Subject: Towing vehicles for the sorting centres

Hello,

We run the national post's sorting centres. Our staff still push mail trolleys of up to 800 kg by hand, and injuries are rising. We want a driverless under-ride towing vehicle. It should follow our magnetic floor tape (50 mm wide, with tags on its centreline), run under a trolley, couple to it and tow it in either direction without turning round. We will tender for 200 a year.

The trolleys stay as they are. Each rolls on four swivel casters, 480 mm clear between left and right and 1.4 m apart lengthwise. The frame is 300 mm above the floor. It has two tow slots on the centreline, 428 mm apart, open at the top, 30 mm long in the direction of travel and 60 mm across. Whatever enters them must reach in by at least 20 mm.

The vehicle may be 2.0 m long and weigh 210 kg, which is what our workshop lift tables take. Loaded, it should reach 30 m/min on the straight, climb 1.5% door ramps and follow bends of 1.0 m radius. When it sees an obstacle it must stop within 0.5 m. It works an eight-hour shift, about half of it standing at stations, where it may recharge unattended.

The halls are dry and full of paper dust. Nothing may drip on floor or mail. If a vehicle dies under a trolley, hall staff must be able to free it and push it aside, even with a flat battery.

Spares are tendered too, so bearings, chains, switches and batteries must be types that several suppliers sell. Price weighs heavily, but so does repair over ten years: think of a solid middle-class product.

A sheet-metal and machining firm will build it. It has little money for dedicated tooling and few hands for finishing work.

Regards,
Fleet procurement

## Design

**What the trolley leaves me**

The trolley's 800 kg stay on its own casters, so this is a tractor and carries nothing. With the vehicle I count 1,000 kg in motion. Taking 1.5% for rolling and 1.5% for the ramp, it needs 1,000 × 9.81 × 0.03 = 294 N of pull. The difficulty is to get that grip from a light body less than 300 mm high.

The drive must also steer inside the body. The drive module I end up with sweeps a circle of about 198 mm radius. A frame of 30 mm tube round it would be some 464 mm wide and leave 8 mm a side between the trolley's casters. So the side walls are the frame: 4 mm S235 plates, 404 mm apart inside. Bulkheads and bridges enter them with tabs, floors butt against them, and all are welded. Over the heads of the strip screws the body measures 419 mm, which leaves 30 mm a side.

Along the length, two batteries lie in the middle, a coupling unit on each side of them, then a drive module, then casters and controls. Both ends have the same running gear, scanner and bumper, so it drives alike in both directions.

**Grip on an uneven floor**

One drive module would be cheaper. A spring presses each module down with 330 N, and I estimate 230 N for its own weight. At a friction of 0.5 one module grips with 280 N, less than the ramp asks. Pressing it harder takes load off the casters that hold this narrow body upright. Two modules press with 1,120 N and grip with 560 N. On the ramp 266 N remain for starting.

Rigidly mounted wheels would lift off where the floor changes slope. At a 1.5% break the floor under a module departs from the line between the casters by up to 0.015 × 291 × 1,159 / 1,450 = 3.5 mm. The modules float 10 mm down and 20 mm up, and at 13.3 N/mm those 3.5 mm change the pressure by only 47 N. Each module also rocks ±3° about a lengthwise pin, so both its wheels stay down.

Each wheel has a 120 W brushless gearmotor, 155 mm long with its brake. Two of them end to end, with two 40 mm wheels, take 390 of the 404 mm and leave no place for the swivel shaft. So one motor lies ahead of the axle and one behind, and a chain leads back to each wheel. The ratio is 30 × 20/15 = 40, which gives 75 rpm and π × 0.15 × 75 = 35 m/min. At 12 N m per wheel the motors can pull 4 × 12 / 0.075 = 640 N, so grip is the limit.

I leave out a steering motor. Two wheels 237 mm apart, each gripping with 140 N, already turn a module with 33 N m. Tape sensors guide it, and a geared angle sensor reports its heading. The swivel shaft turns and slides in a graphite bronze bush. That bush, the dry pivot bushes and the self-lubricating chain keep oil off the mail.

**Coupling to the slots**

A single pin would let a trolley on four swivel casters swing, so I use both slots, with a 25 mm hardened pin for each. An actuator under the pin finds no room: the lowered pin block is 9 mm above the bay floor. A rigid drive would also jam against the frame if the slot weren't there yet. So two springs lift the pin, and it waits against the frame until the slot arrives. A crank on a self-locking worm motor presses it down. Its 27 mm throw gives 54 mm: 50 mm of stroke and 4 mm free, so that a pin that springs up lands on its polyurethane buffer and not on the roller.

The springs pull 64 N each at most, so the crank needs less than 2 × 64 × 0.027 = 3.5 N m against 8 rated. A trolley leaning on a dry pin with 215 N raises that to an estimated 6.3 N m. At 720 N it would be 15 of the motor's 16 N m peak, so the controllers relax the pull before they lower the pins.

**Staying upright, stopping, being rescued**

The casters carry about 730 N, and in their worst position touch the floor 109 mm from the middle. They resist 80 N m, or 245 N at the raised pin's tip. A full stop with the modules at a mean angle of 20° puts 560 × sin 20° = 192 N across the pins. A full stop while travelling sideways would heel the body. The safety relay therefore stops the wheels if the mean angle passes 20° or either module passes 45°, unless the modules only swivel on the spot. Above 15° it allows 20 m/min.

Emergency stops and bumpers reach that relay by wire, past the controllers. It has two ways to stop the wheels, and either closes the brakes. On the control panels the emergency stops would have 18 mm of headroom under a trolley, too little for any hand. So they sit on the front faces, between lamp and scanner, 66 mm behind the bumper's face.

Closed brakes would also pin a dead vehicle to the floor. Instead of a brake release, which leaves the motors to be dragged round, an electric cylinder lifts each module off the floor through a rocker. On a ramp, vehicle and trolley must be chocked first. It needs (330 + 13.3 × 20 + 230) × 64/44 = 1,200 N and has 2,000 N. The wheels rise 18 mm and the vehicle rolls on its casters. A long key through the side wall winds the same screw by hand.

**Making and assembling it**

At 200 a year, dies don't pay. Plates are laser cut. The flat blanks of noses, large bulkheads and hoods then go through an edge-rounding machine, if need be at a subcontractor, since brushing their edges by hand would take labour that this maker is short of. Noses, hoods, guards and brackets are folded. Shafts, sleeves, hubs and posts are turned. The tyre is cured onto its grooved hub in a two-part mould. Motors, actuators, sensors, casters, drivers and batteries are bought. The wheels run on 6004 bearings, and the chain is 06B.

The chassis is welded and powder coated before anything is screwed to it. Pin units and drive modules are built on the bench. A pin unit drops in from above; a module's shaft goes up through its sleeve from below. The top plate's long screws load and unload the suspension spring, so service needs no press. A loop of four drag-chain cables feeds each module through ±100° of swivel and ends in plugs. The batteries lift straight out under their own lid.

**Against the tender**

- Fit: met in height. With pins down the highest points are the pins' bezels, at 275 mm under a 300 mm frame. The raised pins reach 325 mm, 25 mm into the slots, where 20 are asked. Coupled, the width is missed: 17.5 mm of play beside each pin lets the vehicle skew by 17.5 × 700/214 = 57 mm at the trolley's casters, where it has 30. Wider pin heads must cut the play to 9 mm.
- Length: met, 1,800 mm of 2,000. The new noses may add 200 mm between them.
- Mass: met by calculation as drawn. The nominal figure is 180 kg and I estimate 189 of 210, to be weighed. The new noses and catches must keep within the other 21 kg.
- 800 kg, both directions, 1.5% ramp: met by calculation, 560 N of grip against 294 N, which takes a friction of 0.26.
- Speed: met, 30 m/min on the straight. The gearing would give 35 m/min, but the controllers hold it to 30 m/min so that it can stop in time.
- Bends: met by the steering. With both modules on a tape of 1.0 m radius, each turns by asin(0.46/1.0) = 27° of the 45° allowed. Towing there waits for the wider pin heads.
- Stop within 0.5 m: at 35 m/min, reaction and braking down a ramp would take 0.12 + 0.583² / (2 × 0.41) = 0.53 m, not counting rolling resistance, which is too long. At 30 m/min they take 0.103 + 0.5² / (2 × 0.41) = 0.41 m there, and 0.103 + 0.5² / (2 × 0.56) = 0.33 m on the level. Half a metre down the ramp needs a friction of 0.41. To be tested, also on dusty floors; if they give less, the tyre needs a grippier rubber.
- Shift: to be tested. I estimate 8.4 A while towing and 7.5 A net while charging, so four hours of each come out about 4 Ah short, from 38 Ah. Lead batteries take less current as they fill, which has to be worked in. The station for unattended charging has to be worked out; the vehicle's side has fuses and a 45 °C cut-off.
- No drips: met at pivots, wheels and chains, by dry bushes, wheel bearings bought sealed (6004-2RS) and self-lubricating chain. The thrust bearing under each suspension spring sits in a blind bore, which keeps its grease. Gearheads, actuators, cam followers and casters hold grease too, and their seals must still be specified.
- Rescue: missed with a flat battery. A key position enables buttons that lower the pins and lift the modules, and they work down to 19 V. Under a trolley, key and buttons have some 50 mm of headroom; if a hand can't work them there, they must move to the front faces. With a flat battery it takes at least two people, since both pins must be held down through the open slots while the trolley rolls off. That puts fingers beside a moving frame, so each pin unit needs a catch to hold the pressed pin. It has to be worked out: it must hold the springs' 128 N, and staff must be able to set it through a slot that may lie 9 mm to either side. To be tested.
- Spares: met for bearings, chains, switches and batteries. Hubs with tyres are our own part.
- Repair over ten years: not shown. The wear of tyres, chains, bushes and cable loops has to be worked out.
- Tape, tags and paper dust: to be tested in a hall.
- Tooling: the tyre's is the only mould; not costed.
- Price: not costed.

Some weak spots remain. The scanners are obstacle sensors without a safety rating, and nothing watches the flanks. Routes shared with pedestrians need rated fields, and so another nose. The bumper is 60 mm deep against 0.30 m of braking down a ramp, so at full speed it reports a contact but can't absorb it. Hall staff do walk there, and their protection is missed so far: rated laser scanners must watch the way ahead over the trolley's full width, with the floor that its flanks will sweep in bends, and stop the vehicle before the bumper touches anyone. Where it runs in between a trolley's casters, their fields must narrow and it must creep, so slowly that the bumper can absorb a contact. A nose with room for these scanners has to be worked out, and the scanners cost far more.

The model that follows has neither the rated scanners with their noses nor the catches and wider pin heads yet. Release waits for the scanners, the wider pin heads, a catch tried under a loaded trolley and the sums and tests still open above.

design.py (build123d, millimetres) builds the pieces and their assembly, and ends with product, the parts list, where each made piece names the folder of its shop programs. Its other words: bodies: what moves as one, the first standing still; joins: how the copies of a body hold; joints: a tree, each at 0 in the pose drawn; stops: copies that meet at the end of a range; loops: pins that close a linkage; couples: gears, screws, belts and cables; followers: pushed along until they touch; rolls: how it runs on the floor; springs: their two ends; cables: drawn only; order: each copy with the way it comes from, and how far; show: about six seconds of the product at work; along: threaded on before the wire is fixed; carries: the load of its use; yearly: how many are made in a year; spec: the ratings, loads, sizes and flows of such a product; drives: what moves each axis; tools: tool points with their payload; tolerances: datums, sizes and fits that matter, by piece. Part 1 of 4:

FILE: design.py
"""Two-way under-ride towing AGV, 800 kg class.

The vehicle runs along Y. One end is drawn for y > 0; the other is the same, turned half round about Z.
"""
from math import acos, asin, atan2, cos, degrees, dist, pi, radians, sin, sqrt, tan

from build123d import *


# ---------------------------------------------------------------- body
HALF_IN, WALL = 202, 4                      # half the room between the walls; their plate
HALF_OUT = HALF_IN + WALL
SILL, DECK = 35, 272                        # lower edge of the flanks; top of the deck
FACE_Y, TOE_Y, TOE_Z, EAR_Z, EAR_R = 800, 840, 85, 264, 32
MODULE_Y = 460                              # swivel axis, over the outer notches
NOTCHES = ((226, 164, 80, 84), (MODULE_Y, 120, 48, 78))     # middle, width below, width above, top
STRIP_Z, STRIP_H, STRIP_T, STRIP_L = 162.5, 75, 1.5, 1590
STRIP_HOLES = [(y, STRIP_Z + z) for y in (-775, -590, -290, 0, 290, 590, 775) for z in (-28, 28)]
STRIP_HOLE_D = 4.8                          # ISO 273 coarse for M4, as the outer screws stand 1,550 apart
WINDOWS = ((182, STRIP_Z, 100, 40), (MODULE_Y, 157, 170, 28))     # y, z, length, height
SKIN, NOSE_T, PLATE = 2, 3, 4               # covers, noses, bulkheads and floors
PLAY = 0.2                                  # of a tab in its slot
EDGE_BREAK = 0.3                            # on cut edges that a hand meets
TAB_Z, TAB_H, TAB_L = 163, 30, 3.5
BATTERY_WALL_Y, BAY_WALL_Y, NOSE_WALL_Y = 101, 256, 660     # inner faces of the bulkheads
BATTERY_FLOOR_Z, BAY_FLOOR_Z, NOSE_WALL_Z = 42, 88, 190
BATTERY_FLOOR_T = 5
BAY_Y = (BATTERY_WALL_Y + PLATE + BAY_WALL_Y) / 2
RAIL_W, RAIL_T, RAIL_L, RAIL_GAP = 22, 5, 1144, 1     # deck rails, and the room beside them in a bulkhead's notch
RAIL_X, RAIL_Z = HALF_IN - RAIL_W / 2, DECK - SKIN
SEAM, LID_Y, COVER_Y = 1, 103, 545          # gap between covers; where they meet
COVER_W = 2 * HALF_IN - SEAM
LID_SCREWS, COVER_SCREWS, PANEL_SCREW_Y = (-75, 75), (130, 325, 520), 558
BRIDGE_Z, BRIDGE_T, BRIDGE_Y = 190, 10, (-150, 105)     # top, plate, ends from the swivel axis
BRIDGE_TABS = (-120, 80)
GROMMET_D, GROMMET_X, LOW_GROMMET_Z, HIGH_GROMMET_Z, SHIELD_GROMMET_Z = 32, 179, 207, 236, 214
SHIELD_Y, SHIELD_T, SHIELD_HOLES = 573, 1.5, [(-60, 588), (60, 588)]     # shuts the control board's room off from the wheels
SHIELD_LIP = 12                             # folded down over the bulkhead, so that the leads lie on a bend
LEAD_GROMMET_D, LEAD_GROMMET_Y = 14, 782    # in the caster plate, for the leads from below
SMALL_GROMMET_D = 10                        # for one 4 mm lead, in the toe and in a hood's skirt
SOCKET_D, SOCKET_AT = 25, (100, 226)        # plug of the module's cable loop
TRAY_W, TRAY_H, TRAY_T, TRAY_Y = 40, 26, 1, (300, 540)
TRAY_HOLES = [(x, y) for x in (-GROMMET_X + 9, GROMMET_X - 9) for y in (-100, 60)]

# ---------------------------------------------------------------- nose
PANEL_Z, PANEL_SLOPE, RISER_Y = 210, 12, 580
PANEL = Plane((0, FACE_Y, PANEL_Z), x_dir=(-1, 0, 0), z_dir=(0, sin(radians(PANEL_SLOPE)), cos(radians(PANEL_SLOPE))))
NOSE_LIP, CLINCH_HOLE = 28, 5.4             # for M4 self-clinching nuts
LIP_HOLES = [(x, 16) for x in (-185, -60, 60, 185)]
SCREEN_AT, SCREEN, SCREEN_BODY = (0, 110), (226, 163, 6), (200, 138, 30)
SCREEN_HOLES = [(x, y) for x in (-106.5, 106.5) for y in (-55, 55)]
SPEAKER_HOLES = [(x, y) for x in (-27, 27) for y in (-27, 27)]
BUTTON_D = 22.3                             # IEC 60947-5-1 panel hole
INNER_ROW, OUTER_ROW = 138, 175
BUTTONS = {"Key switch": [(-INNER_ROW, 58)], "Reset button": [(-OUTER_ROW, 62)], "Stop button": [(-INNER_ROW, 112)],
           "Start button": [(-OUTER_ROW, 112), (OUTER_ROW, 95)], "Jog button": [(INNER_ROW, 95), (INNER_ROW, 150), (OUTER_ROW, 150)],
           "Antenna": [(157, 202)]}
BUTTON_SPOTS = [spot for spots in BUTTONS.values() for spot in spots]
LAMP_X, LAMP_Z, LAMP, LAMP_PITCH = 143, 157, (104, 54, 10), 70
STOP_AT = (-66, 172)                        # emergency stop on the front face, where a hand reaches it under a trolley; above the scanner's field
GUARD_R, GUARD_REACH, GUARD_RAIL_Z, GUARD_T, GUARD_TOP = 42, 28, 107, 8, 138
SCANNER_R, SCANNER_Z, SCANNER_PITCH = 32, TOE_Z + PLATE, 44
GUARD_HOLE_X, SCANNER_HOLE_Z = 32, 126
BUMPER_Z, BUMPER_L, BUMPER_H, BUMPER_DEPTH = 57, 410, 42, 60
BUMPER_RAIL, BUMPER_LIP, BUMPER_RAIL_X, BUMPER_PITCH = (25, 6, 180), 3, 110, 110     # a rail slides in from each end, and the lead leaves between the two
BUMPER_HOLES = [side * BUMPER_RAIL_X + u * BUMPER_PITCH / 2 for side in (-1, 1) for u in (-1, 1)]
RAIL_NECK = (9.6, 2.6)                      # bears on the toe, so that the rubber lips are squeezed by 13% and no more
RAIL_SECTION = [(side * w / 2, z) for side in (1, -1) for w, z in ((RAIL_NECK[0], 0), (RAIL_NECK[0], RAIL_NECK[1]), (BUMPER_RAIL[0], RAIL_NECK[1]),
                                                                   (BUMPER_RAIL[0], RAIL_NECK[1] + BUMPER_RAIL[1]))[::side]]

# ---------------------------------------------------------------- casters
CASTER_X, CASTER_Y, CASTER_H, CASTER_D, CASTER_W, TRAIL = 135, 725, 105, 75, 30, 26     # as far out as the wheels can swing past the walls
CASTER_HOLES = [(x, y) for x in (-36.5, 36.5) for y in (-22.5, 22.5)]
CASTER_PLATE_T, CASTER_TOP = 8, 3

# ---------------------------------------------------------------- drive module
WHEEL_D, WHEEL_W, TRACK, TYRE_T = 150, 40, 237, 8
AXLE_Z = WHEEL_D / 2
FRAME_X, FRAME_T, FRAME_Y, FRAME_Z = 64, 8, (-38, 159), (28, 124)     # motor plates: inner face, plate, ends, edges
CROSS_Y, CROSS_Z, CROSS_TAB, FRAME_FLOOR_T = 22, (42, 100), (7, 30), 6
CHAIN_PITCH, ROLLER_D, LINKS, TOOTH_W = 9.525, 6.35, 44, 5.3          # ISO 606 chain 06B
WHEEL_TEETH, MOTOR_TEETH, MOTOR_Y = 20, 15, 126     # so far from the axle that a key reaches all four motor bolts past the tyre
GEARHEAD, MOTOR_PCD, MOTOR_PILOT, MOTOR_SHAFT, SHAFT_OFFSET = 90, 104, 34, 15, 18     # 90 mm parallel-shaft gearhead, 5GU face
GEARHEAD_Y, CHAIN_TAKE_UP, JACK_X = MOTOR_Y - SHAFT_OFFSET, 6, 48     # takes up 2.9% of wear, and leaves the gearhead 1 from the skirt
CHAIN_SLACKEN = 1.5                         # the motor slides so far toward the axle, to close a new chain and give it its sag
MOTOR_HOLES = [(x * MOTOR_PCD / sqrt(8) - SHAFT_OFFSET, y * MOTOR_PCD / sqrt(8)) for x in (-1, 1) for y in (-1, 1)]     # from the shaft
KEY, KEY_Z = (5, 5, 18), 28                 # DIN 6885 key, and its middle along the motor's shaft
BEARING = (20, 42, 12)                      # 6004: bore, outside, width
HUB_BOSS, HUB_BOSS_L, HUB_PILOT, HUB_PCD, HUB_HOLES = 50, 10, 32, 41, (6, 25, 94)
RIM_GROOVES, RIM_GROOVE = (-13, -2, 9), (4, 1.5)     # key the tyre to the hub: where each begins; width, depth
SPROCKET_X = TRACK / 2 - WHEEL_W / 2 - HUB_BOSS_L - TOOTH_W
AXLE_SEAT, AXLE_END = 22, TRACK / 2 + BEARING[2]
HOOD_T, HOOD_X, HOOD_Y, HOOD_FOOT, HOOD_EYE = 3, 95, 163, 32, 88
HOOD_Z = FRAME_Z[1] + HOOD_T
EDGE_SCREWS = [(FRAME_X + FRAME_T / 2, y) for y in (0, 97)]     # in a motor plate's upper and lower edge
TAPE_SENSOR, TAPE_Z, TAPE_HOLES = (170, 50, 17), 50, (-78, 78)     # the screws' heads stand beside the gearmotor, out of its way
CHAIN_GUARD_X, CHAIN_GUARD_Z, CHAIN_GUARD_STEP, KEY_HOLE_D = 107, (FRAME_Z[0] - SKIN, 122), 102, 12
FENCE_Y, FENCE_H = (-90, 107), 27           # 4 higher than the tyre, 8 higher than the loop
SLIDE_Y, SLIDE_T, SLIDE_HOLE = (-40, 159), 3, 9     # the loop slides on this sheet, above the screws' heads
LOOP_R, LOOP_D, BUNDLE_D = 64, 7, 17        # four cables lie two by two; they come down through the bridge inside the circle that fences and tyres sweep
LOOP_SLOT_AT, LOOP_SLOT, LOOP_LANE_X = (-47, -68), (64, 34, 12), -140     # their way through the bridge, which the plug passes: length, width, corner; their lane on top
CLIP_R, CLIP_ARM, CLIP_X = BUNDLE_D / 2 + 1, 15, (0, -92)     # a clip under the bridge, and one on it
LANE_CLIP_Y = -130                          # one more where the loop comes onto the bridge
CLIP_SCREW = (EDGE_SCREWS[0][0], 60)        # of the clip on the hood, in a motor plate's upper edge
MOTOR_LEAD, CROSSING_LEAD, SKIRT_LEAD = (30, -GEARHEAD_Y - 17), (51, -60), (-75, 114)
BOX_AT, BOX, BOX_PITCH = (-62, -131), (64, 44, 22), 50
SWIVEL_D, FOOT_D, FOOT_FLATS, FOOT_Z, FLATS_Z = 50, 56, 43, 55, 104
SWIVEL_TOP, SPRING_BORE, THRUST_Z, THRUST = 224, 32, 94, (15, 28, 9)     # 51102
FLOAT, LIFT, SWING, ROCK = 10, 20, 100, 3   # ranges: down, up, swivel (10 past a right angle), rock
ROCK_PIN, ROCK_BUSH = 16, (16, 18, 20)
FRAME_FLOOR_Z = AXLE_Z - (AXLE_Z - FOOT_Z) * cos(radians(ROCK)) - (FOOT_D / 2 - 0.5) * sin(radians(ROCK))
SWIVEL_BUSH, SLEEVE_D, SLEEVE_LIP, FLANGE_D, FLANGE_T, SLEEVE_PCD = (SWIVEL_D, 60, 80), 72, 4, 106, 10, 89
SLEEVE_TOP = SWIVEL_TOP - FLOAT
SLEEVE_Z = SLEEVE_TOP - SLEEVE_LIP - SWIVEL_BUSH[2]
DISC_R, DISC_T, DISC_PCD, FINGER, DOWEL = 52, 6, 41, (84, 14), (4, 16)
DOWEL_HOLES, DOWEL_HOLE, DOWEL_DEPTH = [(0, side * DISC_PCD / 2) for side in (-1, 1)], DOWEL[0] + 0.03, 8
GEAR_MODULE, GEAR_TEETH, PINION_TEETH, GEAR_T, BACKLASH = 1.5, 72, 48, 3, 0.1     # from the swivel to its angle sensor; backlash of each wheel
MESH_GAP = 0.5                              # between the pitch circles, as sleeve and sensor are placed only by their screws
GEAR_Z, SENSOR_X = SWIVEL_TOP + DISC_T, GEAR_MODULE * (GEAR_TEETH + PINION_TEETH) / 2 + MESH_GAP
SENSOR, SENSOR_PITCH, SENSOR_SHAFT, PINION_HUB = (28, 20), 38, (6, 20), (20, 8)     # diameters and heights
PINION_Z, PINION_W = GEAR_Z - FLOAT - 1, FLOAT + GEAR_T + LIFT + 2     # wide enough for the whole float and lift
POST_D, BUFFER_D, TOP_PLATE_Z, TOP_PLATE_T = 16, 24, 257, 8
POST_SPIGOT, POST_THREAD = (13, 9), 16      # welded into the bridge; length of the M8 thread at its top
BUFFER_R = 83                               # from the swivel axis to the two posts that stop the finger
BUFFER_TURN = radians(180 - SWING) - asin((FINGER[1] + BUFFER_D) / 2 / BUFFER_R)
POSTS = [*[(BUFFER_R * cos(BUFFER_TURN), side * BUFFER_R * sin(BUFFER_TURN)) for side in (-1, 1)], (-98, 0)]
SEAT_T = 3
SPRING_Z = THRUST_Z + THRUST[2] + SEAT_T
# 13.3 N/mm and 330 N. With their own weight the modules press with 1,120 N, and 730 N stay on the casters. These touch 109 from the middle at the least,
# and hold the body upright against 80 N m, or 265 N across the pins. The safety relay bars sideways travel, so a full stop (560 N) puts 190 N across
# at most; 800 kg on R800 push with 110 N at the 20 m/min that it allows in curves.
MAIN_SPRING = dict(wire=4.5, outer=30, active_coils=19, free_length=173, fitted_length=TOP_PLATE_Z - SEAT_T - SPRING_Z)

# ---------------------------------------------------------------- module lift
ROLLER = (16, 11, 6)                        # CF6 cam follower: outside, width, stud
ARM, ARM_T, ARM_Y, LEVER, ROCKER_TURN = 64, 8, 53, 44, 26.4     # the cylinder's 20 mm turn it so far, 1.5 short of the lift's stop
ARM_NECK = 20                               # straight behind the roller, where the disc's finger passes over the arm
ROCKER_Z = SLEEVE_TOP - ROLLER[0] / 2
ROCKER_D, ROCKER_Y, ROCKER_PIN, ROCKER_BUSH = 20, (-120, 67), 12, (12, 14, 15)
LUG_TAB, LUG_GAP = (20, 9), 0.5
LUG_Y = (ROCKER_Y[0] - LUG_GAP - ARM_T / 2, ROCKER_Y[1] + LUG_GAP + ARM_T / 2)
CYLINDER_Y, CYLINDER_L, CYLINDER_SLOPE, CLEVIS_PIN, CLEVIS_W = -106, 155, 6, 8, 20
TOUCH = degrees(asin(FLOAT / ARM))
ROLLER_AT = (ARM - ARM * cos(radians(TOUCH)), ROCKER_Z + FLOAT)
LOW_EYE, ROD_EYE, HIGH_EYE = ((ARM + LEVER * sin(radians(turn - ROCKER_TURN / 2)), ROCKER_Z + LEVER * cos(radians(turn - ROCKER_TURN / 2))) for turn in (0, TOUCH, ROCKER_TURN))
REAR_EYE = (LOW_EYE[0] - CYLINDER_L * cos(radians(CYLINDER_SLOPE)), LOW_EYE[1] - CYLINDER_L * sin(radians(CYLINDER_SLOPE)))
STROKE = [dist(REAR_EYE, eye) - dist(REAR_EYE, ROD_EYE) for eye in (LOW_EYE, HIGH_EYE)]
SWITCH, SWITCH_HOLES = (17, 28), (10, 22)   # square inductive switch, 5 mm range, never touched: side, length; holes from its face
TAIL, TAIL_R, TAIL_TURN = 52, 12, 137       # each lift arm has a tail for one switch, so that the two switches stand 127 apart
# Each switch trips when the tail covers half its face: "raised" from 21 deg of the rocker (13 of lift), "lowered" up to 4.5 deg (rollers 5 under the disc)
LIFT_SWITCH_X, LIFT_SWITCH_Y, LIFT_SWITCH_Z = (108, 99), ARM_Y + ARM_T + 2.5, (210, 248)     # raised, lowered
BRACKET_Y, BRACKET_HOLES, SWITCH_SET = LIFT_SWITCH_Y + sum(SWITCH_HOLES) / 2, [(24, 0), (36, 0)], 3     # holes from the switch's middle; it is set so far up or down
BRACKET_SPOTS = [spot for side, x in zip((-1, 1), LIFT_SWITCH_X) for spot in [(x + u, side * BRACKET_Y) for u, _ in BRACKET_HOLES]]
HAND_DRIVE, HAND_HOLE_D = 24, 14            # the cylinder's hexagon socket, beside its axis; the hole for a long key in the side wall
HAND_HOLE = (MODULE_Y + CYLINDER_Y - HAND_DRIVE, REAR_EYE[1] - (HALF_IN + REAR_EYE[0]) * tan(radians(CYLINDER_SLOPE)))

# ---------------------------------------------------------------- tow pin
PIN_Y, PIN_D, PIN_L, PIN_STROKE = 214, 25, 178, 50
OVERRUN = 2                                 # of the slots below the crank's lowest point, so that it can't jam
OVERSHOOT = 4                               # of slots and roller above the raised pin: one that springs back lands on its buffer alone
LINEAR, LINEAR_FLANGE, LINEAR_PCD = (PIN_D, 40, 58), (62, 8), 51     # round flange bearing, LMEF25 pattern
PIN_FRAME_T, PIN_FRAME_W, PIN_FRAME_Y, PIN_FRAME_Z, PIN_FOOT_Y, PIN_LIP_Z = 5, 136, 157, 257, 126, 220
PIN_FOOT_HOLES, PIN_LIP_HOLES = [(-45, 138), (45, 138)], [(-45, 233), (45, 233)]
BEZEL_D, BEZEL_T, WIPER = 68, 10, (PIN_D, 33, 5)
BLOCK_Z, BLOCK_H, BLOCK_W, BLOCK_BAR, BLOCK_BACK, BLOCK_R = 147, 25, 124, 16, 30, 21     # 4 from the crank, for the scatter of the frame's bend
BLOCK_Y, GUIDE_X, GUIDE_D, GUIDE_L, GUIDE_Z = PIN_Y - BLOCK_BACK, 42, 8, 35, BLOCK_Z + BLOCK_H / 2
PIN_BUFFER = (PIN_D, 35, PIN_FRAME_Z + LINEAR_FLANGE[1] - LINEAR[2] - BLOCK_Z - BLOCK_H)     # on the pin, from block to bearing: bore, outside, length
THROW, CRANK_T, CRANK_Y, CRANK_SHAFT, CRANK_KEY = (PIN_STROKE + OVERSHOOT) / 2, 10, 170, 12, (4, 4, 12)     # DIN 6885 key
CRANK_Z, CRANK_KEYWAY = BLOCK_Z + BLOCK_H + OVERSHOOT + ROLLER[0] / 2 - THROW, CRANK_SHAFT / 2 + 1.8
CRANK_KEY_AT = (0, CRANK_SHAFT / 2 - 0.5, PIN_FRAME_Y - CRANK_Y - CRANK_T + 1 + CRANK_KEY[2] / 2)     # on the motor's shaft, 1 from its end
WORM_HOLES = [(side * x, z) for side in (-1, 1) for x, z in ((14, -11), (18, 36))]
ANCHOR_X, ANCHOR_Z, LOW_ANCHOR_Z, ANCHOR_D, ANCHOR_SPACER = 56, 241, BLOCK_Z + 6, 5, 30
ANCHOR_Y, LOW_ANCHOR_Y = BAY_WALL_Y - PIN_FRAME_T - ANCHOR_SPACER, BLOCK_Y + BLOCK_BAR
PIN_SPRING_Y = PIN_Y - 2                    # beside the pin, so that the springs don't cock it
HOOK_WIRE = 2
HOOK = (ANCHOR_D + HOOK_WIRE) / 2           # from an anchor's axis to the spring's end
# Wound tight with 15 N, and 0.78 N/mm: 25 to 64 N each, so that the hooks (350 to 910 MPa) last for millions of strokes.
# At the top, 38 N are left over the moving parts' weight, for the wiper and for what rubs on the pin.
PIN_SPRING = dict(wire=HOOK_WIRE, outer=22, active_coils=26, initial_tension=15, free_length=82, fitted_length=ANCHOR_Z - LOW_ANCHOR_Z + 2 * HOOK)
ROUND_SWITCH, ROUND_SWITCH_GAP = (12, 45), 2     # IEC 60947-5-2 flush inductive switch M12 x 1: thread, length; it looks at the block's back
# The upper switch trips 4 below the pin's top, and the crank runs on for 0.5 s to its own
UPPER_SWITCH, LOWER_SWITCH = (GUIDE_X + 15, BLOCK_Z + BLOCK_H - 4), (GUIDE_X - 8.5, GUIDE_Z - PIN_STROKE)

# ---------------------------------------------------------------- electrics
BATTERY, BATTERY_X, POLE, HANDLE, PAD_T = (165, 197, 170), 82.5, (55, 72), (120, 14, 32, 36), 2.5     # handle: length, width, height, place
POLES = [(x * BATTERY_X + u * POLE[0], POLE[1]) for x in (-1, 1) for u in (-1, 1)]     # plus, minus, plus, minus
CLAMP_Z, CLAMP_T, TIE_X = BATTERY_FLOOR_Z + BATTERY[2], 5, 170
CHARGER_Y, CHARGER, CHARGER_PITCH, CHARGER_FOOT = -55, (60, 34, 22), 72, 4.5     # on the side wall, which cools it
CHARGER_HOLES = [(CHARGER_Y + u * CHARGER_PITCH / 2, STRIP_Z) for u in (-1, 1)]
CONTACT_X, CONTACT_Y, CONTACT, CONTACT_PITCH, INSULATOR = 181, 35, (28, 50, 5), 28, (38, 200, 12)
RAMP, RAMP_SLOPE, INSULATOR_SEAT = 36, 15, (11, 5)     # the charger's brushes ride up the ramps; counterbores: diameter, what stays under them
BUSH_D, BUSH_FLANGE = 9, (14, 3)            # copper from the contact to the cable's lug
INSULATOR_HOLES = [(CONTACT_X + 5, y) for y in (-70, 0, 70)]
DRIVER, DRIVER_X, DRIVER_PITCH, DRIVER_PLATE = (40, 112, 76), 175, 124, (48, 142, 3)     # one driver with two channels for each module
DRIVER_PLUG_X = -12
DIN_X, POWER_X, DIN_L, DIN_HOLES, DIN_H = -128, 110, 142, (-55, 55), 7.5     # two EN 60715 top-hat rails 35 x 7.5: devices and signals; fuses and power terminals
DIN_UNITS = {"Safety relay": (45, 100, -48), "Converter": (32, 90, -8.5), "Radio": (25, 80, 21),     # width, height, place on the rail
             "Fuse holder": (27, 70, -57), "Isolator": (27, 75, -29), "Contactor": (45, 85, 9), "Terminal block": (36, 50, 52.5)}
TERMINALS = {"End clamp": (5.2, 46, 37), "Power terminal": (10.2, 68, 51), "Fuse terminal": (8.2, 74, 45)}     # width, length, height
TERMINAL_GAP, TERMINAL_SHOULDER = 0.2, 8
POWER_ROW = {"first": "End clamp", "minus 1": "Power terminal", "minus 2": "Power terminal", "minus 3": "Power terminal",     # plug-in bridges join each rail's terminals
             "charge": "Fuse terminal", "board": "Fuse terminal", "branch": "Fuse terminal", "auxiliary": "Power terminal",
             "driver": "Fuse terminal", "trunk": "Fuse terminal", "drive": "Power terminal", "logic": "Power terminal", "last": "End clamp"}
POWER_STEPS = [TERMINALS[kind][0] + TERMINAL_GAP for kind in POWER_ROW.values()]     # 115 of the rail's 142
POWER_Y = {use: BAY_Y - sum(POWER_STEPS) / 2 + sum(POWER_STEPS[:k]) + POWER_STEPS[k] / 2 for k, use in enumerate(POWER_ROW)}
HANDLE_AT, HANDLE_D = (DIN_X, BAY_Y + DIN_UNITS["Isolator"][2]), 40     # opening in the deck for the isolator's handle
BOARD, BOARD_Y, PILLAR_H = (160, 100, 1.6), 719, 10
BOARD_HOLES = [(x, y) for x in (-75, 75) for y in (-45, 45)]
PLUGS = {"J1": (-58, -36), "J2": (-37, -36), "J3": (-17, -36), "J4": (8, -36), "J5": (30, -36), "J6": (52, -36), "J7": (-58, 41), "J8": (-40, 41),
         "J9": (-14, 41), "J10": (22, 41), "J11": (40, 41), "J12": (59, 41), "J13": (-72, 0), "J14": (72, 0), "J16": (-50, 8), "J17": (52, -10), "J18": (-55, -3)}
BOARD_Z = CASTER_H + CASTER_PLATE_T + PILLAR_H
READER, READER_PITCH, READER_DROP = (80, 80, 25), 60, 40
DRAIN_AT = Vector(READER_PITCH / 2, CASTER_Y, CASTER_H)     # static drain, in a thread that the reader leaves free at the rear
DRAIN_TONGUE, DRAIN_BARREL = (15, 10, 1), (5, 15)     # its lug: from screw to barrel, width, thickness; diameter, length
DRAIN_ROPE = (2, 30, 35)                    # diameter, bend, and how far it trails; it runs beside the guide tape

CLEAR = {3: 3.4, 4: 4.5, 5: 5.5, 6: 6.6, 8: 9, 10: 11}         # ISO 273 clearance holes
PITCH = {3: 0.5, 4: 0.7, 5: 0.8, 6: 1, 8: 1.25, 10: 1.5, 12: 1}     # M12 is the round switch's fine thread
X, Y, Z = Vector(1, 0, 0), Vector(0, 1, 0), Vector(0, 0, 1)
UP, DOWN = (Align.CENTER, Align.CENTER, Align.MIN), (Align.CENTER, Align.CENTER, Align.MAX)


def stepped(*steps, edge=0.5):
    """The (r, z) outline of a turned piece from (diameter, from, to) steps, chamfered at both ends; a negative edge for a bore."""
    line = [(d / 2, z) for d, z0, z1 in steps for z in (z0, z1)]
    (r0, z0), (r1, z1) = line[0], line[-1]
    return [(r0 - edge, z0), (r0, z0 + abs(edge)), *line[1:-1], (r1, z1 - abs(edge)), (r1 - edge, z1)]


# Outlines of the turned pieces, from low z to high z
STUB_AXLE = stepped((30, -6, 0), (AXLE_SEAT + 0.04, 0, FRAME_T - 0.5), (BEARING[0] - 0.01, FRAME_T - 0.5, AXLE_END - FRAME_X - 0.5))
SPACER_L = TRACK / 2 - BEARING[2] - FRAME_X - FRAME_T
AXLE_SPACER = stepped((26, 0, SPACER_L), edge=0.3), stepped((BEARING[0] + 0.5, 0, SPACER_L), edge=-0.3)
HUB_FACE = -WHEEL_W / 2 - HUB_BOSS_L
RIM = stepped((WHEEL_D - 2 * TYRE_T, -WHEEL_W / 2, WHEEL_W / 2))
HUB = ([*stepped((HUB_PILOT - 0.04, HUB_FACE - 5, HUB_FACE), (HUB_BOSS, HUB_FACE, -WHEEL_W / 2))[:-2], (HUB_BOSS / 2, -WHEEL_W / 2), *RIM],
       stepped((28, HUB_FACE - 5, -BEARING[2] - 1.5), (36, -BEARING[2] - 1.5, -BEARING[2]), (BEARING[1] - 0.02, -BEARING[2], WHEEL_W / 2), edge=-0.5))     # M7 seat
POCKET_DEPTH = WHEEL_W - 7                  # the hub's lightening holes are blind, so that no finger passes to the chain
CIRCLIP_GROOVE = (44.5, BEARING[2], 1.85)   # DIN 472, 42 mm: diameter, from, width
SWIVEL_SHAFT = stepped((FOOT_D, FOOT_Z, SLEEVE_Z - LIFT), (SWIVEL_D - 0.14, SLEEVE_Z - LIFT, SWIVEL_TOP))     # pressing closes the bush by 0.05; 0.09 of play stay
SLEEVE_L, FLANGE_Z = SLEEVE_TOP - SLEEVE_Z, BRIDGE_Z - BRIDGE_T - FLANGE_T - SLEEVE_Z
SLEEVE = (stepped((SLEEVE_D, 0, FLANGE_Z), (FLANGE_D, FLANGE_Z, FLANGE_Z + FLANGE_T), (SLEEVE_D, FLANGE_Z + FLANGE_T, SLEEVE_L), edge=1),
          stepped((SWIVEL_BUSH[1] - 0.06, 0, SWIVEL_BUSH[2]), (SWIVEL_D + 2, SWIVEL_BUSH[2], SLEEVE_L), edge=-0.5))
SPRING_SEAT = stepped((THRUST[0] - 0.1, -6, 0), (30, 0, SEAT_T), (20, SEAT_T, SEAT_T + 8))
POST_L = TOP_PLATE_Z - BRIDGE_Z
POST = (stepped((POST_SPIGOT[0], -POST_SPIGOT[1], 0), (POST_D, 0, POST_L)),
        [(CLEAR[8] / 2, -POST_SPIGOT[1]), (CLEAR[8] / 2, POST_L - POST_THREAD), (4, POST_L - POST_THREAD), (4, POST_L)])
CONTACT_BUSH_L = INSULATOR[2] - CONTACT[2]
CONTACT_BUSH = (stepped((BUSH_D - 0.1, 0, CONTACT_BUSH_L), (BUSH_FLANGE[0], CONTACT_BUSH_L, CONTACT_BUSH_L + BUSH_FLANGE[1]), edge=0.3),
                stepped((CLEAR[5], 0, CONTACT_BUSH_L + BUSH_FLANGE[1]), edge=-0.3))
PINION = stepped((PINION_HUB[0], -PINION_HUB[1], 0), (GEAR_MODULE * (PINION_TEETH + 2), 0, PINION_W))
ROCK_GRIP, CLEVIS_GRIP, ROCKER_GRIP = 2 * (CROSS_Y + FRAME_T) + 0.8, CLEVIS_W + 0.4, LUG_Y[1] - LUG_Y[0] + ARM_T + 0.8
E_CLIPS = {ROCK_PIN: (12, 23, 1.3), ROCKER_PIN: (9, 18.5, 1.1), CLEVIS_PIN: (6, 12, 0.7)}     # DIN 6799: groove, outside, thickness
ROCK_PIN_LINE = stepped((22, -3, 0), (ROCK_PIN - 0.04, 0, ROCK_GRIP + 5))
CLEVIS_PIN_LINE = stepped((12, -2, 0), (CLEVIS_PIN - 0.05, 0, CLEVIS_GRIP + 3))
ROCKER_PIN_LINE = stepped((ROCKER_PIN - 0.05, -5, ROCKER_GRIP + 5))
TOW_PIN = [(PIN_D / 2 - 0.5, 0), (PIN_D / 2, 0.5), (PIN_D / 2, PIN_L - 4), (PIN_D / 2 - 4, PIN_L)]
BEZEL = ([(BEZEL_D / 2, 0), (BEZEL_D / 2, BEZEL_T - 2), (BEZEL_D / 2 - 2, BEZEL_T)],
         stepped((WIPER[1], 0, WIPER[2]), (PIN_D + 1, WIPER[2], BEZEL_T), edge=-0.3))


# ================================================================ sketching helpers
def circle_of(count, pcd, start=45):
    return [(pcd / 2 * cos(radians(start + 360 * k / count)), pcd / 2 * sin(radians(start + 360 * k / count))) for k in range(count)]


def moved(spots, x=0, y=0):
    return [(u + x, v + y) for u, v in spots]


def holes(spots, d):
    """Round holes in the sketch in hand."""
    with Locations(*spots):
        Circle(d / 2, mode=Mode.SUBTRACT)


def cutouts(spots, w, h, r=0):
    """Oblong holes in the sketch in hand."""
    with Locations(*spots):
        RectangleRounded(w, h, r, mode=Mode.SUBTRACT) if r else Rectangle(w, h, mode=Mode.SUBTRACT)


def drill(face, spots, d, depth):
    """Holes into the part in hand, from a face's plane."""
    with Locations(face), Locations(*spots):
        Cylinder(d / 2, depth, align=DOWN, mode=Mode.SUBTRACT)


def tap_blind(face, spots, m, depth):
    """Blind threads; the tap drill goes three pitches further."""
    drill(face, spots, m, depth)
    drill(face, spots, m - PITCH[m], depth + 3 * PITCH[m])


def countersink(face, spots, m, depth):
    """Clearance holes for ISO 10642 heads."""
    with Locations(face), Locations(*spots):
        CounterSinkHole(CLEAR[m] / 2, 1.12 * m, depth, counter_sink_angle=90)


def outline(points, r=0):
    """A polygon whose corners are rounded by r, or by a corner's own third number."""
    with BuildSketch() as shape:
        Polygon(*[p[:2] for p in points], align=None)
        for p in points:
            if radius := (p[2] if len(p) > 2 else r):
                fillet(shape.vertices().sort_by_distance((*p[:2], 0))[0], radius)
    face = shape.sketch.face()
    return face if face.normal_at().Z > 0 else -face


def fold(points, t):
    """The section of a folded sheet: one face runs through the points, the metal lies to their left, the inside radius is t."""
    line = [Vector(*p) for p in points]
    ways = [(b - a).normalized() for a, b in zip(line, line[1:])]
    left = [Vector(-w.Y, w.X) for w in ways]
    shifts = [left[0], *[(a + b) / (1 + a.dot(b)) for a, b in zip(left, left[1:])], left[-1]]
    near = [0, *[2 * t if a.cross(b).Z > 0 else t for a, b in zip(ways, ways[1:])], 0]
    back = [(p.X + s.X * t, p.Y + s.Y * t, r and 3 * t - r) for p, s, r in zip(line, shifts, near)]
    return outline([(p.X, p.Y, r) for p, r in zip(line, near)] + back[::-1])


def link(length, r0, r1):
    """The outline of a lever along +X: round ends joined by tangents."""
    lean = asin((r0 - r1) / length)
    u, v = sin(lean), cos(lean)
    with BuildSketch() as shape:
        Polygon((r0 * u, -r0 * v), (length + r1 * u, -r1 * v), (length + r1 * u, r1 * v), (r0 * u, r0 * v), align=None)
        Circle(r0)
        with Locations((length, 0)):
            Circle(r1)
    return shape.sketch


def spur(count, turn):
    """The outline of a 20 degree spur wheel, with a tooth at that angle."""
    pitch = GEAR_MODULE * count / 2
    base, involute = pitch * cos(radians(20)), lambda angle: tan(angle) - angle
    thickness = (pi * GEAR_MODULE / 2 - BACKLASH) / (2 * pitch) + involute(radians(20))
    flank = [(r, thickness - involute(acos(base / r))) for r in (pitch - 1.25 * GEAR_MODULE, pitch, pitch + GEAR_MODULE)]
    flanks = [[(r * cos(middle + side * half), r * sin(middle + side * half)) for r, half in flank[::-side]]
              for middle in (radians(turn + 360 * k / count) for k in range(count)) for side in (-1, 1)]
    with BuildSketch() as wheel:
        with BuildLine():
            for points, following in zip(flanks, flanks[1:] + flanks[:1]):
                ThreePointArc(*points)
                Line(points[-1], following[0])
        make_face()
    return wheel.sketch


def section(outside, bore=None):
    """Half the section of a round piece, to be revolved about Z."""
    inside = bore or [(0, outside[0][1]), (0, outside[-1][1])]
    return Plane.XZ * outline([*outside, *inside[::-1]])


def facing(origin, normal, along=None):
    """A plane that looks along normal; its x lies along X, or along Y where it looks along X."""
    return Plane(origin, x_dir=along or (Y if abs(Vector(normal).X) > 0.5 else X), z_dir=normal)


def across(y):
    """The plane at y on which (x, z) are read as they stand; it looks toward -Y."""
    return Plane.XZ.offset(-y)


# ================================================================ welded chassis
def make_side_wall():
    edge = [(side * y + u, z, r) for side, order in ((-1, NOTCHES[::-1]), (1, NOTCHES)) for y, below, above, top in order
            for u, z, r in ((-below / 2, SILL, 8), (-above / 2, top, 12), (above / 2, top, 12), (below / 2, SILL, 8))]
    end = [(TOE_Y, SILL, 3), (TOE_Y, TOE_Z, 2 * NOSE_T), (FACE_Y, TOE_Z, NOSE_T), (FACE_Y, EAR_Z, EAR_R), (RISER_Y, DECK, 0)]
    with BuildPart() as wall:
        with BuildSketch():
            add(outline(edge + end + [(-y, z, r) for y, z, r in end[::-1]]))
            for side in (-1, 1):
                for y, z, length, height in WINDOWS:
                    cutouts([(side * y, z)], length, height, 8)
                cutouts([(side * (y + PLATE / 2), TAB_Z) for y in (BATTERY_WALL_Y, BAY_WALL_Y, NOSE_WALL_Y)], PLATE + PLAY, TAB_H + PLAY)
                cutouts([(side * (MODULE_Y + y), BRIDGE_Z - BRIDGE_T / 2) for y in BRIDGE_TABS], TAB_H + PLAY, BRIDGE_T + PLAY)
            holes(STRIP_HOLES + CHARGER_HOLES, 4)
            holes([(-HAND_HOLE[0], HAND_HOLE[1])], HAND_HOLE_D)
        extrude(amount=WALL)
    return wall.part


def bulkhead(bottom, top):
    """A cross wall with a tab into each side wall; one that reaches the deck is notched for the rails."""
    with BuildSketch() as wall:
        with Locations((0, (bottom + top) / 2)):
            Rectangle(2 * HALF_IN, top - bottom)
        with Locations((0, TAB_Z)):
            Rectangle(2 * (HALF_IN + TAB_L), TAB_H)
        cutouts([(side * HALF_IN, RAIL_Z) for side in (-1, 1)], 2 * (RAIL_W + RAIL_GAP), 2 * RAIL_T)
    return wall.sketch


def make_battery_bulkhead():
    with BuildPart() as wall:
        with BuildSketch():
            add(bulkhead(SILL, RAIL_Z))
            holes([(side * GROMMET_X, HIGH_GROMMET_Z) for side in (-1, 1)], GROMMET_D)
        extrude(amount=PLATE)
    return wall.part


def make_bay_bulkhead():
    with BuildPart() as wall:
        with BuildSketch():
            add(bulkhead(BAY_FLOOR_Z - PLATE, RAIL_Z))
            holes([(side * GROMMET_X, LOW_GROMMET_Z) for side in (-1, 1)], GROMMET_D)
            holes([SOCKET_AT], SOCKET_D + 0.3)
            holes(PIN_LIP_HOLES, CLEAR[6])     # wide for M5, to take up the welding
        extrude(amount=PLATE)
    return wall.part


def make_nose_bulkhead():
    with BuildPart() as wall:
        with BuildSketch():
            add(bulkhead(CASTER_H + CASTER_PLATE_T, NOSE_WALL_Z))
        extrude(amount=PLATE)
    return wall.part


def make_battery_floor():
    with BuildPart() as floor:
        with BuildSketch():
            Rectangle(2 * HALF_IN, 2 * BATTERY_WALL_Y)
            holes([(-TIE_X, 0), (TIE_X, 0), *INSULATOR_HOLES], 5)
            cutouts([(CONTACT_X, side * CONTACT_Y) for side in (-1, 1)], 22, CONTACT_PITCH + 22, 8)
        extrude(amount=BATTERY_FLOOR_T)
    return floor.part


def make_bay_floor():
    with BuildPart() as floor:
        with BuildSketch():
            Rectangle(2 * HALF_IN, 2 * (BAY_WALL_Y - BAY_Y))
            holes(moved(PIN_FOOT_HOLES, y=-BAY_Y), CLEAR[6])
            holes([(DRIVER_X, side * DRIVER_PITCH / 2) for side in (-1, 1)] + [(x, y) for x in (DIN_X, POWER_X) for y in DIN_HOLES], 4)
        extrude(amount=PLATE)
    return floor.part


def make_bridge():
    with BuildPart() as bridge:
        with BuildSketch():
            with Locations((0, sum(BRIDGE_Y) / 2)):
                Rectangle(2 * HALF_IN, BRIDGE_Y[1] - BRIDGE_Y[0])
            with Locations(*[(0, y) for y in BRIDGE_TABS]):
                Rectangle(2 * (HALF_IN + TAB_L), TAB_H)
            with Locations(*moved(SHIELD_HOLES, y=-MODULE_Y - 15)):     # ears for the nose shield
                SlotCenterToCenter(30, 22, rotation=90)
            holes([(0, 0)], SLEEVE_D + 0.4)
            holes(circle_of(4, SLEEVE_PCD), 8)
            holes(POSTS, POST_SPIGOT[0] + PLAY)
            holes([*BRACKET_SPOTS, *TRAY_HOLES, *moved(SHIELD_HOLES, y=-MODULE_Y)], 5)
            holes([(CLIP_X[0], -LOOP_R - CLIP_ARM), (CLIP_X[1], -LOOP_R + CLIP_ARM), (LOOP_LANE_X + CLIP_ARM, LANE_CLIP_Y)], 4)
            holes([(SENSOR_X, side * SENSOR_PITCH / 2) for side in (-1, 1)], 4)
            cutouts([LOOP_SLOT_AT], *LOOP_SLOT)
            cutouts([(-95, 58)], 100, 56, 12)     # to look at the cable loop
            cutouts([(ARM, y) for y in LUG_Y] + [(REAR_EYE[0], CYLINDER_Y)], LUG_TAB[0] + PLAY, ARM_T + PLAY)
        extrude(amount=BRIDGE_T)
    return bridge.part


def lug(height, eye, pin):
    """An eye on a foot, with a tab into the bridge."""
    with BuildSketch() as shape:
        Polygon((-eye - 4, 0), (eye + 4, 0), (eye, height), (-eye, height), align=None)
        Rectangle(*LUG_TAB, align=(Align.CENTER, Align.MAX))
        with Locations((0, height)):
            Circle(eye)
        holes([(0, height)], pin)
    return shape.sketch


def make_rocker_lug():
    with BuildPart() as part:
        extrude(lug(ROCKER_Z - BRIDGE_Z, 14, ROCKER_PIN), amount=ARM_T)
    return part.part


def make_cylinder_lug():
    with BuildPart() as part:
        extrude(lug(REAR_EYE[1] - BRIDGE_Z, 10, CLEVIS_PIN), amount=ARM_T)
    return part.part


def make_caster_plate():
    with BuildPart() as plate:
        with BuildSketch():
            with Locations((0, NOSE_WALL_Y - CASTER_Y)):
                Rectangle(2 * HALF_IN, FACE_Y - NOSE_T - NOSE_WALL_Y, align=(Align.CENTER, Align.MIN))
            holes(moved(CASTER_HOLES, -CASTER_X) + moved(CASTER_HOLES, CASTER_X), 8)
            holes(moved(BOARD_HOLES, y=BOARD_Y - CASTER_Y), 3)
            holes([(-READER_PITCH / 2, 0), (READER_PITCH / 2, 0)], 5)
            holes([(0, LEAD_GROMMET_Y - CASTER_Y)], LEAD_GROMMET_D)
        extrude(amount=CASTER_PLATE_T)
    return plate.part


def make_deck_rail():
    with BuildPart() as rail:
        with BuildSketch():
            RectangleRounded(RAIL_W, RAIL_L, 2)
            holes([(0, y) for y in LID_SCREWS] + [(0, side * y) for y in (*COVER_SCREWS, PANEL_SCREW_Y) for side in (-1, 1)], 5)
        extrude(amount=RAIL_T)
    return rail.part


def make_nose():
    """Toe, ledge, front face and the lip under the control panel, folded from one blank."""
    lip = PANEL.offset(-SKIN).from_local_coords((0, NOSE_LIP))
    front, toe = across(FACE_Y - NOSE_T), across(TOE_Y - NOSE_T)
    with BuildPart() as nose:
        side = [(TOE_Y, SILL), (TOE_Y, TOE_Z), (FACE_Y, TOE_Z), (FACE_Y, PANEL_Z - SKIN / cos(radians(PANEL_SLOPE))), (lip.Y, lip.Z)]
        extrude(Plane.YZ * fold(side, NOSE_T), amount=HALF_IN, both=True)
        drill(PANEL.offset(-SKIN), LIP_HOLES, CLINCH_HOLE, NOSE_T)
        drill(front, [(side * LAMP_X + u * LAMP_PITCH / 2, LAMP_Z) for side in (-1, 1) for u in (-1, 1)], CLEAR[4], NOSE_T)
        drill(front, [(side * x, z) for side in (-1, 1) for x, z in ((GUARD_HOLE_X, GUARD_TOP + GUARD_T / 2), (SCANNER_PITCH / 2, SCANNER_HOLE_Z))], CLEAR[4], NOSE_T)
        drill(front, [(-LAMP_X, LAMP_Z), (LAMP_X, LAMP_Z), (0, SCANNER_HOLE_Z + 4)], 10, NOSE_T)
        drill(front, [STOP_AT], BUTTON_D, NOSE_T)
        drill(toe, [(x, BUMPER_Z) for x in BUMPER_HOLES], CLEAR[5], NOSE_T)
        drill(toe, [(0, BUMPER_Z)], SMALL_GROMMET_D, NOSE_T)
    return nose.part


def tongue(r, start=0):
    """A round-ended tongue that stands out from the front face."""
    with BuildSketch() as shape:
        with BuildLine():
            Polyline((-r, GUARD_REACH), (-r, start), (r, start), (r, GUARD_REACH))
            ThreePointArc((r, GUARD_REACH), (0, GUARD_REACH + r), (-r, GUARD_REACH))
        make_face()
    return shape.sketch


def make_scanner_shelf():
    with BuildPart() as shelf:
        extrude(tongue(GUARD_R, NOSE_T + 1), amount=PLATE)
    return shelf.part


def make_scanner_hood():
    with BuildPart() as hood:
        extrude(tongue(GUARD_R), amount=GUARD_T)
        tap_blind(across(0), [(side * GUARD_HOLE_X, GUARD_T / 2) for side in (-1, 1)], 4, 9)
    return hood.part


def make_scanner_rail():
    with BuildPart() as rail:
        extrude(tongue(GUARD_R), amount=GUARD_T)
        extrude(tongue(SCANNER_R + 1), amount=GUARD_T, mode=Mode.SUBTRACT)
    return rail.part


# ================================================================ covers
def make_control_panel():
    front = PANEL.from_local_coords((0, 2))
    with BuildPart() as panel:
        side = [(front.Y, front.Z), (RISER_Y, PANEL_Z + (FACE_Y - RISER_Y) * tan(radians(PANEL_SLOPE))), (RISER_Y, DECK), (COVER_Y + SEAM / 2, DECK)]
        extrude(Plane.YZ * fold(side, SKIN), amount=COVER_W / 2, both=True)
        with BuildSketch(PANEL), Locations(SCREEN_AT):
            RectangleRounded(SCREEN_BODY[0] + 1, SCREEN_BODY[1] + 1, 2)
        extrude(amount=-SKIN, mode=Mode.SUBTRACT)
        drill(PANEL, BUTTON_SPOTS, BUTTON_D, SKIN)
        drill(PANEL, LIP_HOLES + moved(SCREEN_HOLES, *SCREEN_AT), CLEAR[4], SKIN)
        drill(Plane.XY.offset(DECK), [(side * RAIL_X, PANEL_SCREW_Y) for side in (-1, 1)], CLEAR[5], SKIN)
    return panel.part


def make_nose_shield():
    with BuildPart() as shield:
        lip = NOSE_WALL_Y + PLATE + SHIELD_T
        side = [(SHIELD_Y, RAIL_Z - SEAM / 2), (SHIELD_Y, BRIDGE_Z), (lip, BRIDGE_Z), (lip, BRIDGE_Z - SHIELD_LIP)]
        extrude(Plane.YZ * fold(side, SHIELD_T), amount=COVER_W / 2 - SEAM, both=True)     # clear of the strip screws' tips
        drill(across(SHIELD_Y), [(side * GROMMET_X, SHIELD_GROMMET_Z) for side in (-1, 1)], GROMMET_D, SHIELD_T)
        drill(Plane.XY.offset(BRIDGE_Z + SHIELD_T), SHIELD_HOLES, CLEAR[5], SHIELD_T)
    return shield.part


def make_deck_cover():
    with BuildPart() as cover:
        with BuildSketch():
            with Locations((0, (LID_Y + COVER_Y) / 2)):
                RectangleRounded(COVER_W, COVER_Y - LID_Y - SEAM, 2)
            holes([(side * RAIL_X, y) for y in COVER_SCREWS for side in (-1, 1)], CLEAR[5])
            holes([(0, PIN_Y)], BEZEL_D + 3)
            holes([HANDLE_AT], HANDLE_D)
        extrude(amount=SKIN)
    return cover.part


def make_battery_lid():
    with BuildPart() as lid:
        with BuildSketch():
            RectangleRounded(COVER_W, 2 * LID_Y - SEAM, 2)
            holes([(side * RAIL_X, y) for y in LID_SCREWS for side in (-1, 1)], CLEAR[5])
            with Locations((0, -POLE[1] + 10)), GridLocations(30, 0, 9, 1):     # the batteries' gas leaves here, far from their poles
                SlotOverall(50, 6, rotation=90, mode=Mode.SUBTRACT)
        extrude(amount=SKIN)
    return lid.part


def make_side_strip():
    """Takes the rubbing of trolley legs, and shuts the service windows."""
    with BuildPart() as strip:
        with BuildSketch():
            with Locations((0, STRIP_Z)):
                RectangleRounded(STRIP_L, STRIP_H, 3)
            holes(STRIP_HOLES, STRIP_HOLE_D)
        extrude(amount=STRIP_T)
    return strip.part


def make_speaker_panel():
    with BuildPart() as panel:
        with BuildSketch():
            RectangleRounded(*SCREEN[:2], 6)
            holes(SCREEN_HOLES + SPEAKER_HOLES, CLEAR[4])
            holes([(0, 0)] + circle_of(6, 20) + circle_of(12, 40), 5)
        extrude(amount=SKIN)
    return panel.part


def make_bumper_rail():
    with BuildPart() as rail:
        extrude(Plane.YZ * outline(RAIL_SECTION), amount=BUMPER_RAIL[2] / 2, both=True)
        drill(facing((0, 0, 0), -Z), [(u * BUMPER_PITCH / 2, 0) for u in (-1, 1)], 5, RAIL_NECK[1] + BUMPER_RAIL[1])
    return rail.part


def make_cable_tray():
    with BuildPart() as tray:
        side = [(-TRAY_W / 2, TRAY_H), (-TRAY_W / 2, 0), (TRAY_W / 2, 0), (TRAY_W / 2, TRAY_H)]
        extrude(Plane.XZ * fold(side, TRAY_T), amount=(TRAY_Y[1] - TRAY_Y[0]) / 2, both=True)
        drill(Plane.XY.offset(TRAY_T), [(side * (GROMMET_X + TRAY_HOLES[0][0]), MODULE_Y + y - sum(TRAY_Y) / 2) for side in (-1, 1) for _, y in TRAY_HOLES[:2]], CLEAR[5], TRAY_T)
    return tray.part

# ================================================================ drive module
def make_motor_plate():
    with BuildPart() as plate:
        with BuildSketch():
            with Locations((sum(FRAME_Y) / 2, sum(FRAME_Z) / 2)):
                RectangleRounded(FRAME_Y[1] - FRAME_Y[0], FRAME_Z[1] - FRAME_Z[0], 6)
            holes([(0, AXLE_Z)], AXLE_SEAT)
            cutouts([(side * (CROSS_Y + FRAME_T / 2), AXLE_Z) for side in (-1, 1)], FRAME_T + PLAY, CROSS_TAB[1] + PLAY)
            with Locations((MOTOR_Y + (CHAIN_TAKE_UP - CHAIN_SLACKEN) / 2, AXLE_Z)):     # the slots set the chain's tension
                SlotCenterToCenter(CHAIN_TAKE_UP + CHAIN_SLACKEN, MOTOR_PILOT + 0.4, mode=Mode.SUBTRACT)
                with Locations(*MOTOR_HOLES):
                    SlotCenterToCenter(CHAIN_TAKE_UP + CHAIN_SLACKEN, CLEAR[6], mode=Mode.SUBTRACT)
        extrude(amount=FRAME_T)
        for z, side in zip(FRAME_Z, (-1, 1)):
            tap_blind(facing((0, z, FRAME_T / 2), side * Y), [(y, 0) for _, y in EDGE_SCREWS], 4, 11)
        tap_blind(facing((0, FRAME_Z[1], FRAME_T / 2), Y), [(CLIP_SCREW[1], 0)], 4, 11)
    return plate.part


def make_cross_plate():
    with BuildPart() as plate:
        with BuildSketch():
            with Locations((0, sum(CROSS_Z) / 2)):
                Rectangle(2 * FRAME_X, CROSS_Z[1] - CROSS_Z[0])
            with Locations((0, AXLE_Z)):
                Rectangle(2 * (FRAME_X + CROSS_TAB[0]), CROSS_TAB[1])
            holes([(0, AXLE_Z)], ROCK_PIN)
            holes([(JACK_X, AXLE_Z)], 6)
        extrude(amount=FRAME_T)
    return plate.part


def make_frame_floor():
    """The swivel shaft's foot meets it at each end of the rock."""
    with BuildPart() as floor:
        with BuildSketch():
            RectangleRounded(FOOT_D + 24, 2 * CROSS_Y, 1)
        extrude(amount=FRAME_FLOOR_T)
    return floor.part


def make_stub_axle():
    with BuildPart() as axle:
        revolve(section(STUB_AXLE), Axis.Z)
        tap_blind(Plane.XY.offset(STUB_AXLE[-1][1]), [(0, 0)], 10, 19)
    return axle.part


def make_axle_spacer():
    with BuildPart() as spacer:
        revolve(section(*AXLE_SPACER), Axis.Z)
    return spacer.part


def make_end_washer():
    with BuildPart() as washer:
        with BuildSketch():
            Circle(13.5)
            holes([(0, 0)], CLEAR[10])
        extrude(amount=PLATE)
    return washer.part


def make_wheel_hub():
    with BuildPart() as hub:
        revolve(section(*HUB), Axis.Z)
        with BuildSketch(*[Plane.XY.offset(z) for z in RIM_GROOVES]):
            Circle(WHEEL_D / 2)
            holes([(0, 0)], WHEEL_D - 2 * (TYRE_T + RIM_GROOVE[1]))
        extrude(amount=RIM_GROOVE[0], mode=Mode.SUBTRACT)
        drill(Plane.XY.offset(CIRCLIP_GROOVE[1] + CIRCLIP_GROOVE[2]), [(0, 0)], CIRCLIP_GROOVE[0], CIRCLIP_GROOVE[2])
        drill(facing((0, 0, -WHEEL_W / 2), -Z), circle_of(HUB_HOLES[0], HUB_HOLES[2], 0), HUB_HOLES[1], POCKET_DEPTH)
        tap_blind(facing((0, 0, HUB_FACE), -Z), circle_of(4, HUB_PCD), 5, 9)
    return hub.part


def make_tyre():
    with BuildPart() as tyre:
        with BuildSketch():
            Circle(WHEEL_D / 2)
            holes([(0, 0)], WHEEL_D - 2 * TYRE_T)
        extrude(amount=WHEEL_W / 2 - 0.5, both=True)
        fillet(tyre.edges().filter_by(GeomType.CIRCLE).sort_by(SortBy.RADIUS)[-2:], 3)
        with BuildSketch(*[Plane.XY.offset(z) for z in RIM_GROOVES]):
            Circle(WHEEL_D / 2 - TYRE_T)
            holes([(0, 0)], WHEEL_D - 2 * (TYRE_T + RIM_GROOVE[1]))
        extrude(amount=RIM_GROOVE[0])
    return tyre.part


def make_module_hood():
    """Aluminium, so that the tape sensors on its skirts see only the tape."""
    top = Plane.XY.offset(HOOD_Z)
    with BuildPart() as hood:
        side = [(HOOD_Y, HOOD_FOOT), (HOOD_Y, HOOD_Z), (-HOOD_Y, HOOD_Z), (-HOOD_Y, HOOD_FOOT)]
        extrude(Plane.YZ * fold(side, HOOD_T), amount=HOOD_X, both=True)
        drill(top, [(0, 0)], HOOD_EYE, HOOD_T)
        with BuildSketch(top):     # ways for the leads of the two motors and the far tape sensor
            with Locations(MOTOR_LEAD):
                Circle(10)
            with Locations(CROSSING_LEAD):
                RectangleRounded(20, 36, 7)
        extrude(amount=-HOOD_T, mode=Mode.SUBTRACT)
        drill(top, [(BOX_AT[0] + u * BOX_PITCH / 2, BOX_AT[1]) for u in (-1, 1)], CLEAR[4], HOOD_T)
        drill(across(HOOD_Y - HOOD_T), [SKIRT_LEAD], SMALL_GROMMET_D, HOOD_T)
        for s in (-1, 1):
            drill(top, [(s * x, s * y) for x, y in (*EDGE_SCREWS, CLIP_SCREW)], CLEAR[4], HOOD_T)
            drill(across(s * (HOOD_Y - HOOD_T / 2) - HOOD_T / 2), [(x, TAPE_Z) for x in TAPE_HOLES], CLEAR[4], HOOD_T)
    return hood.part
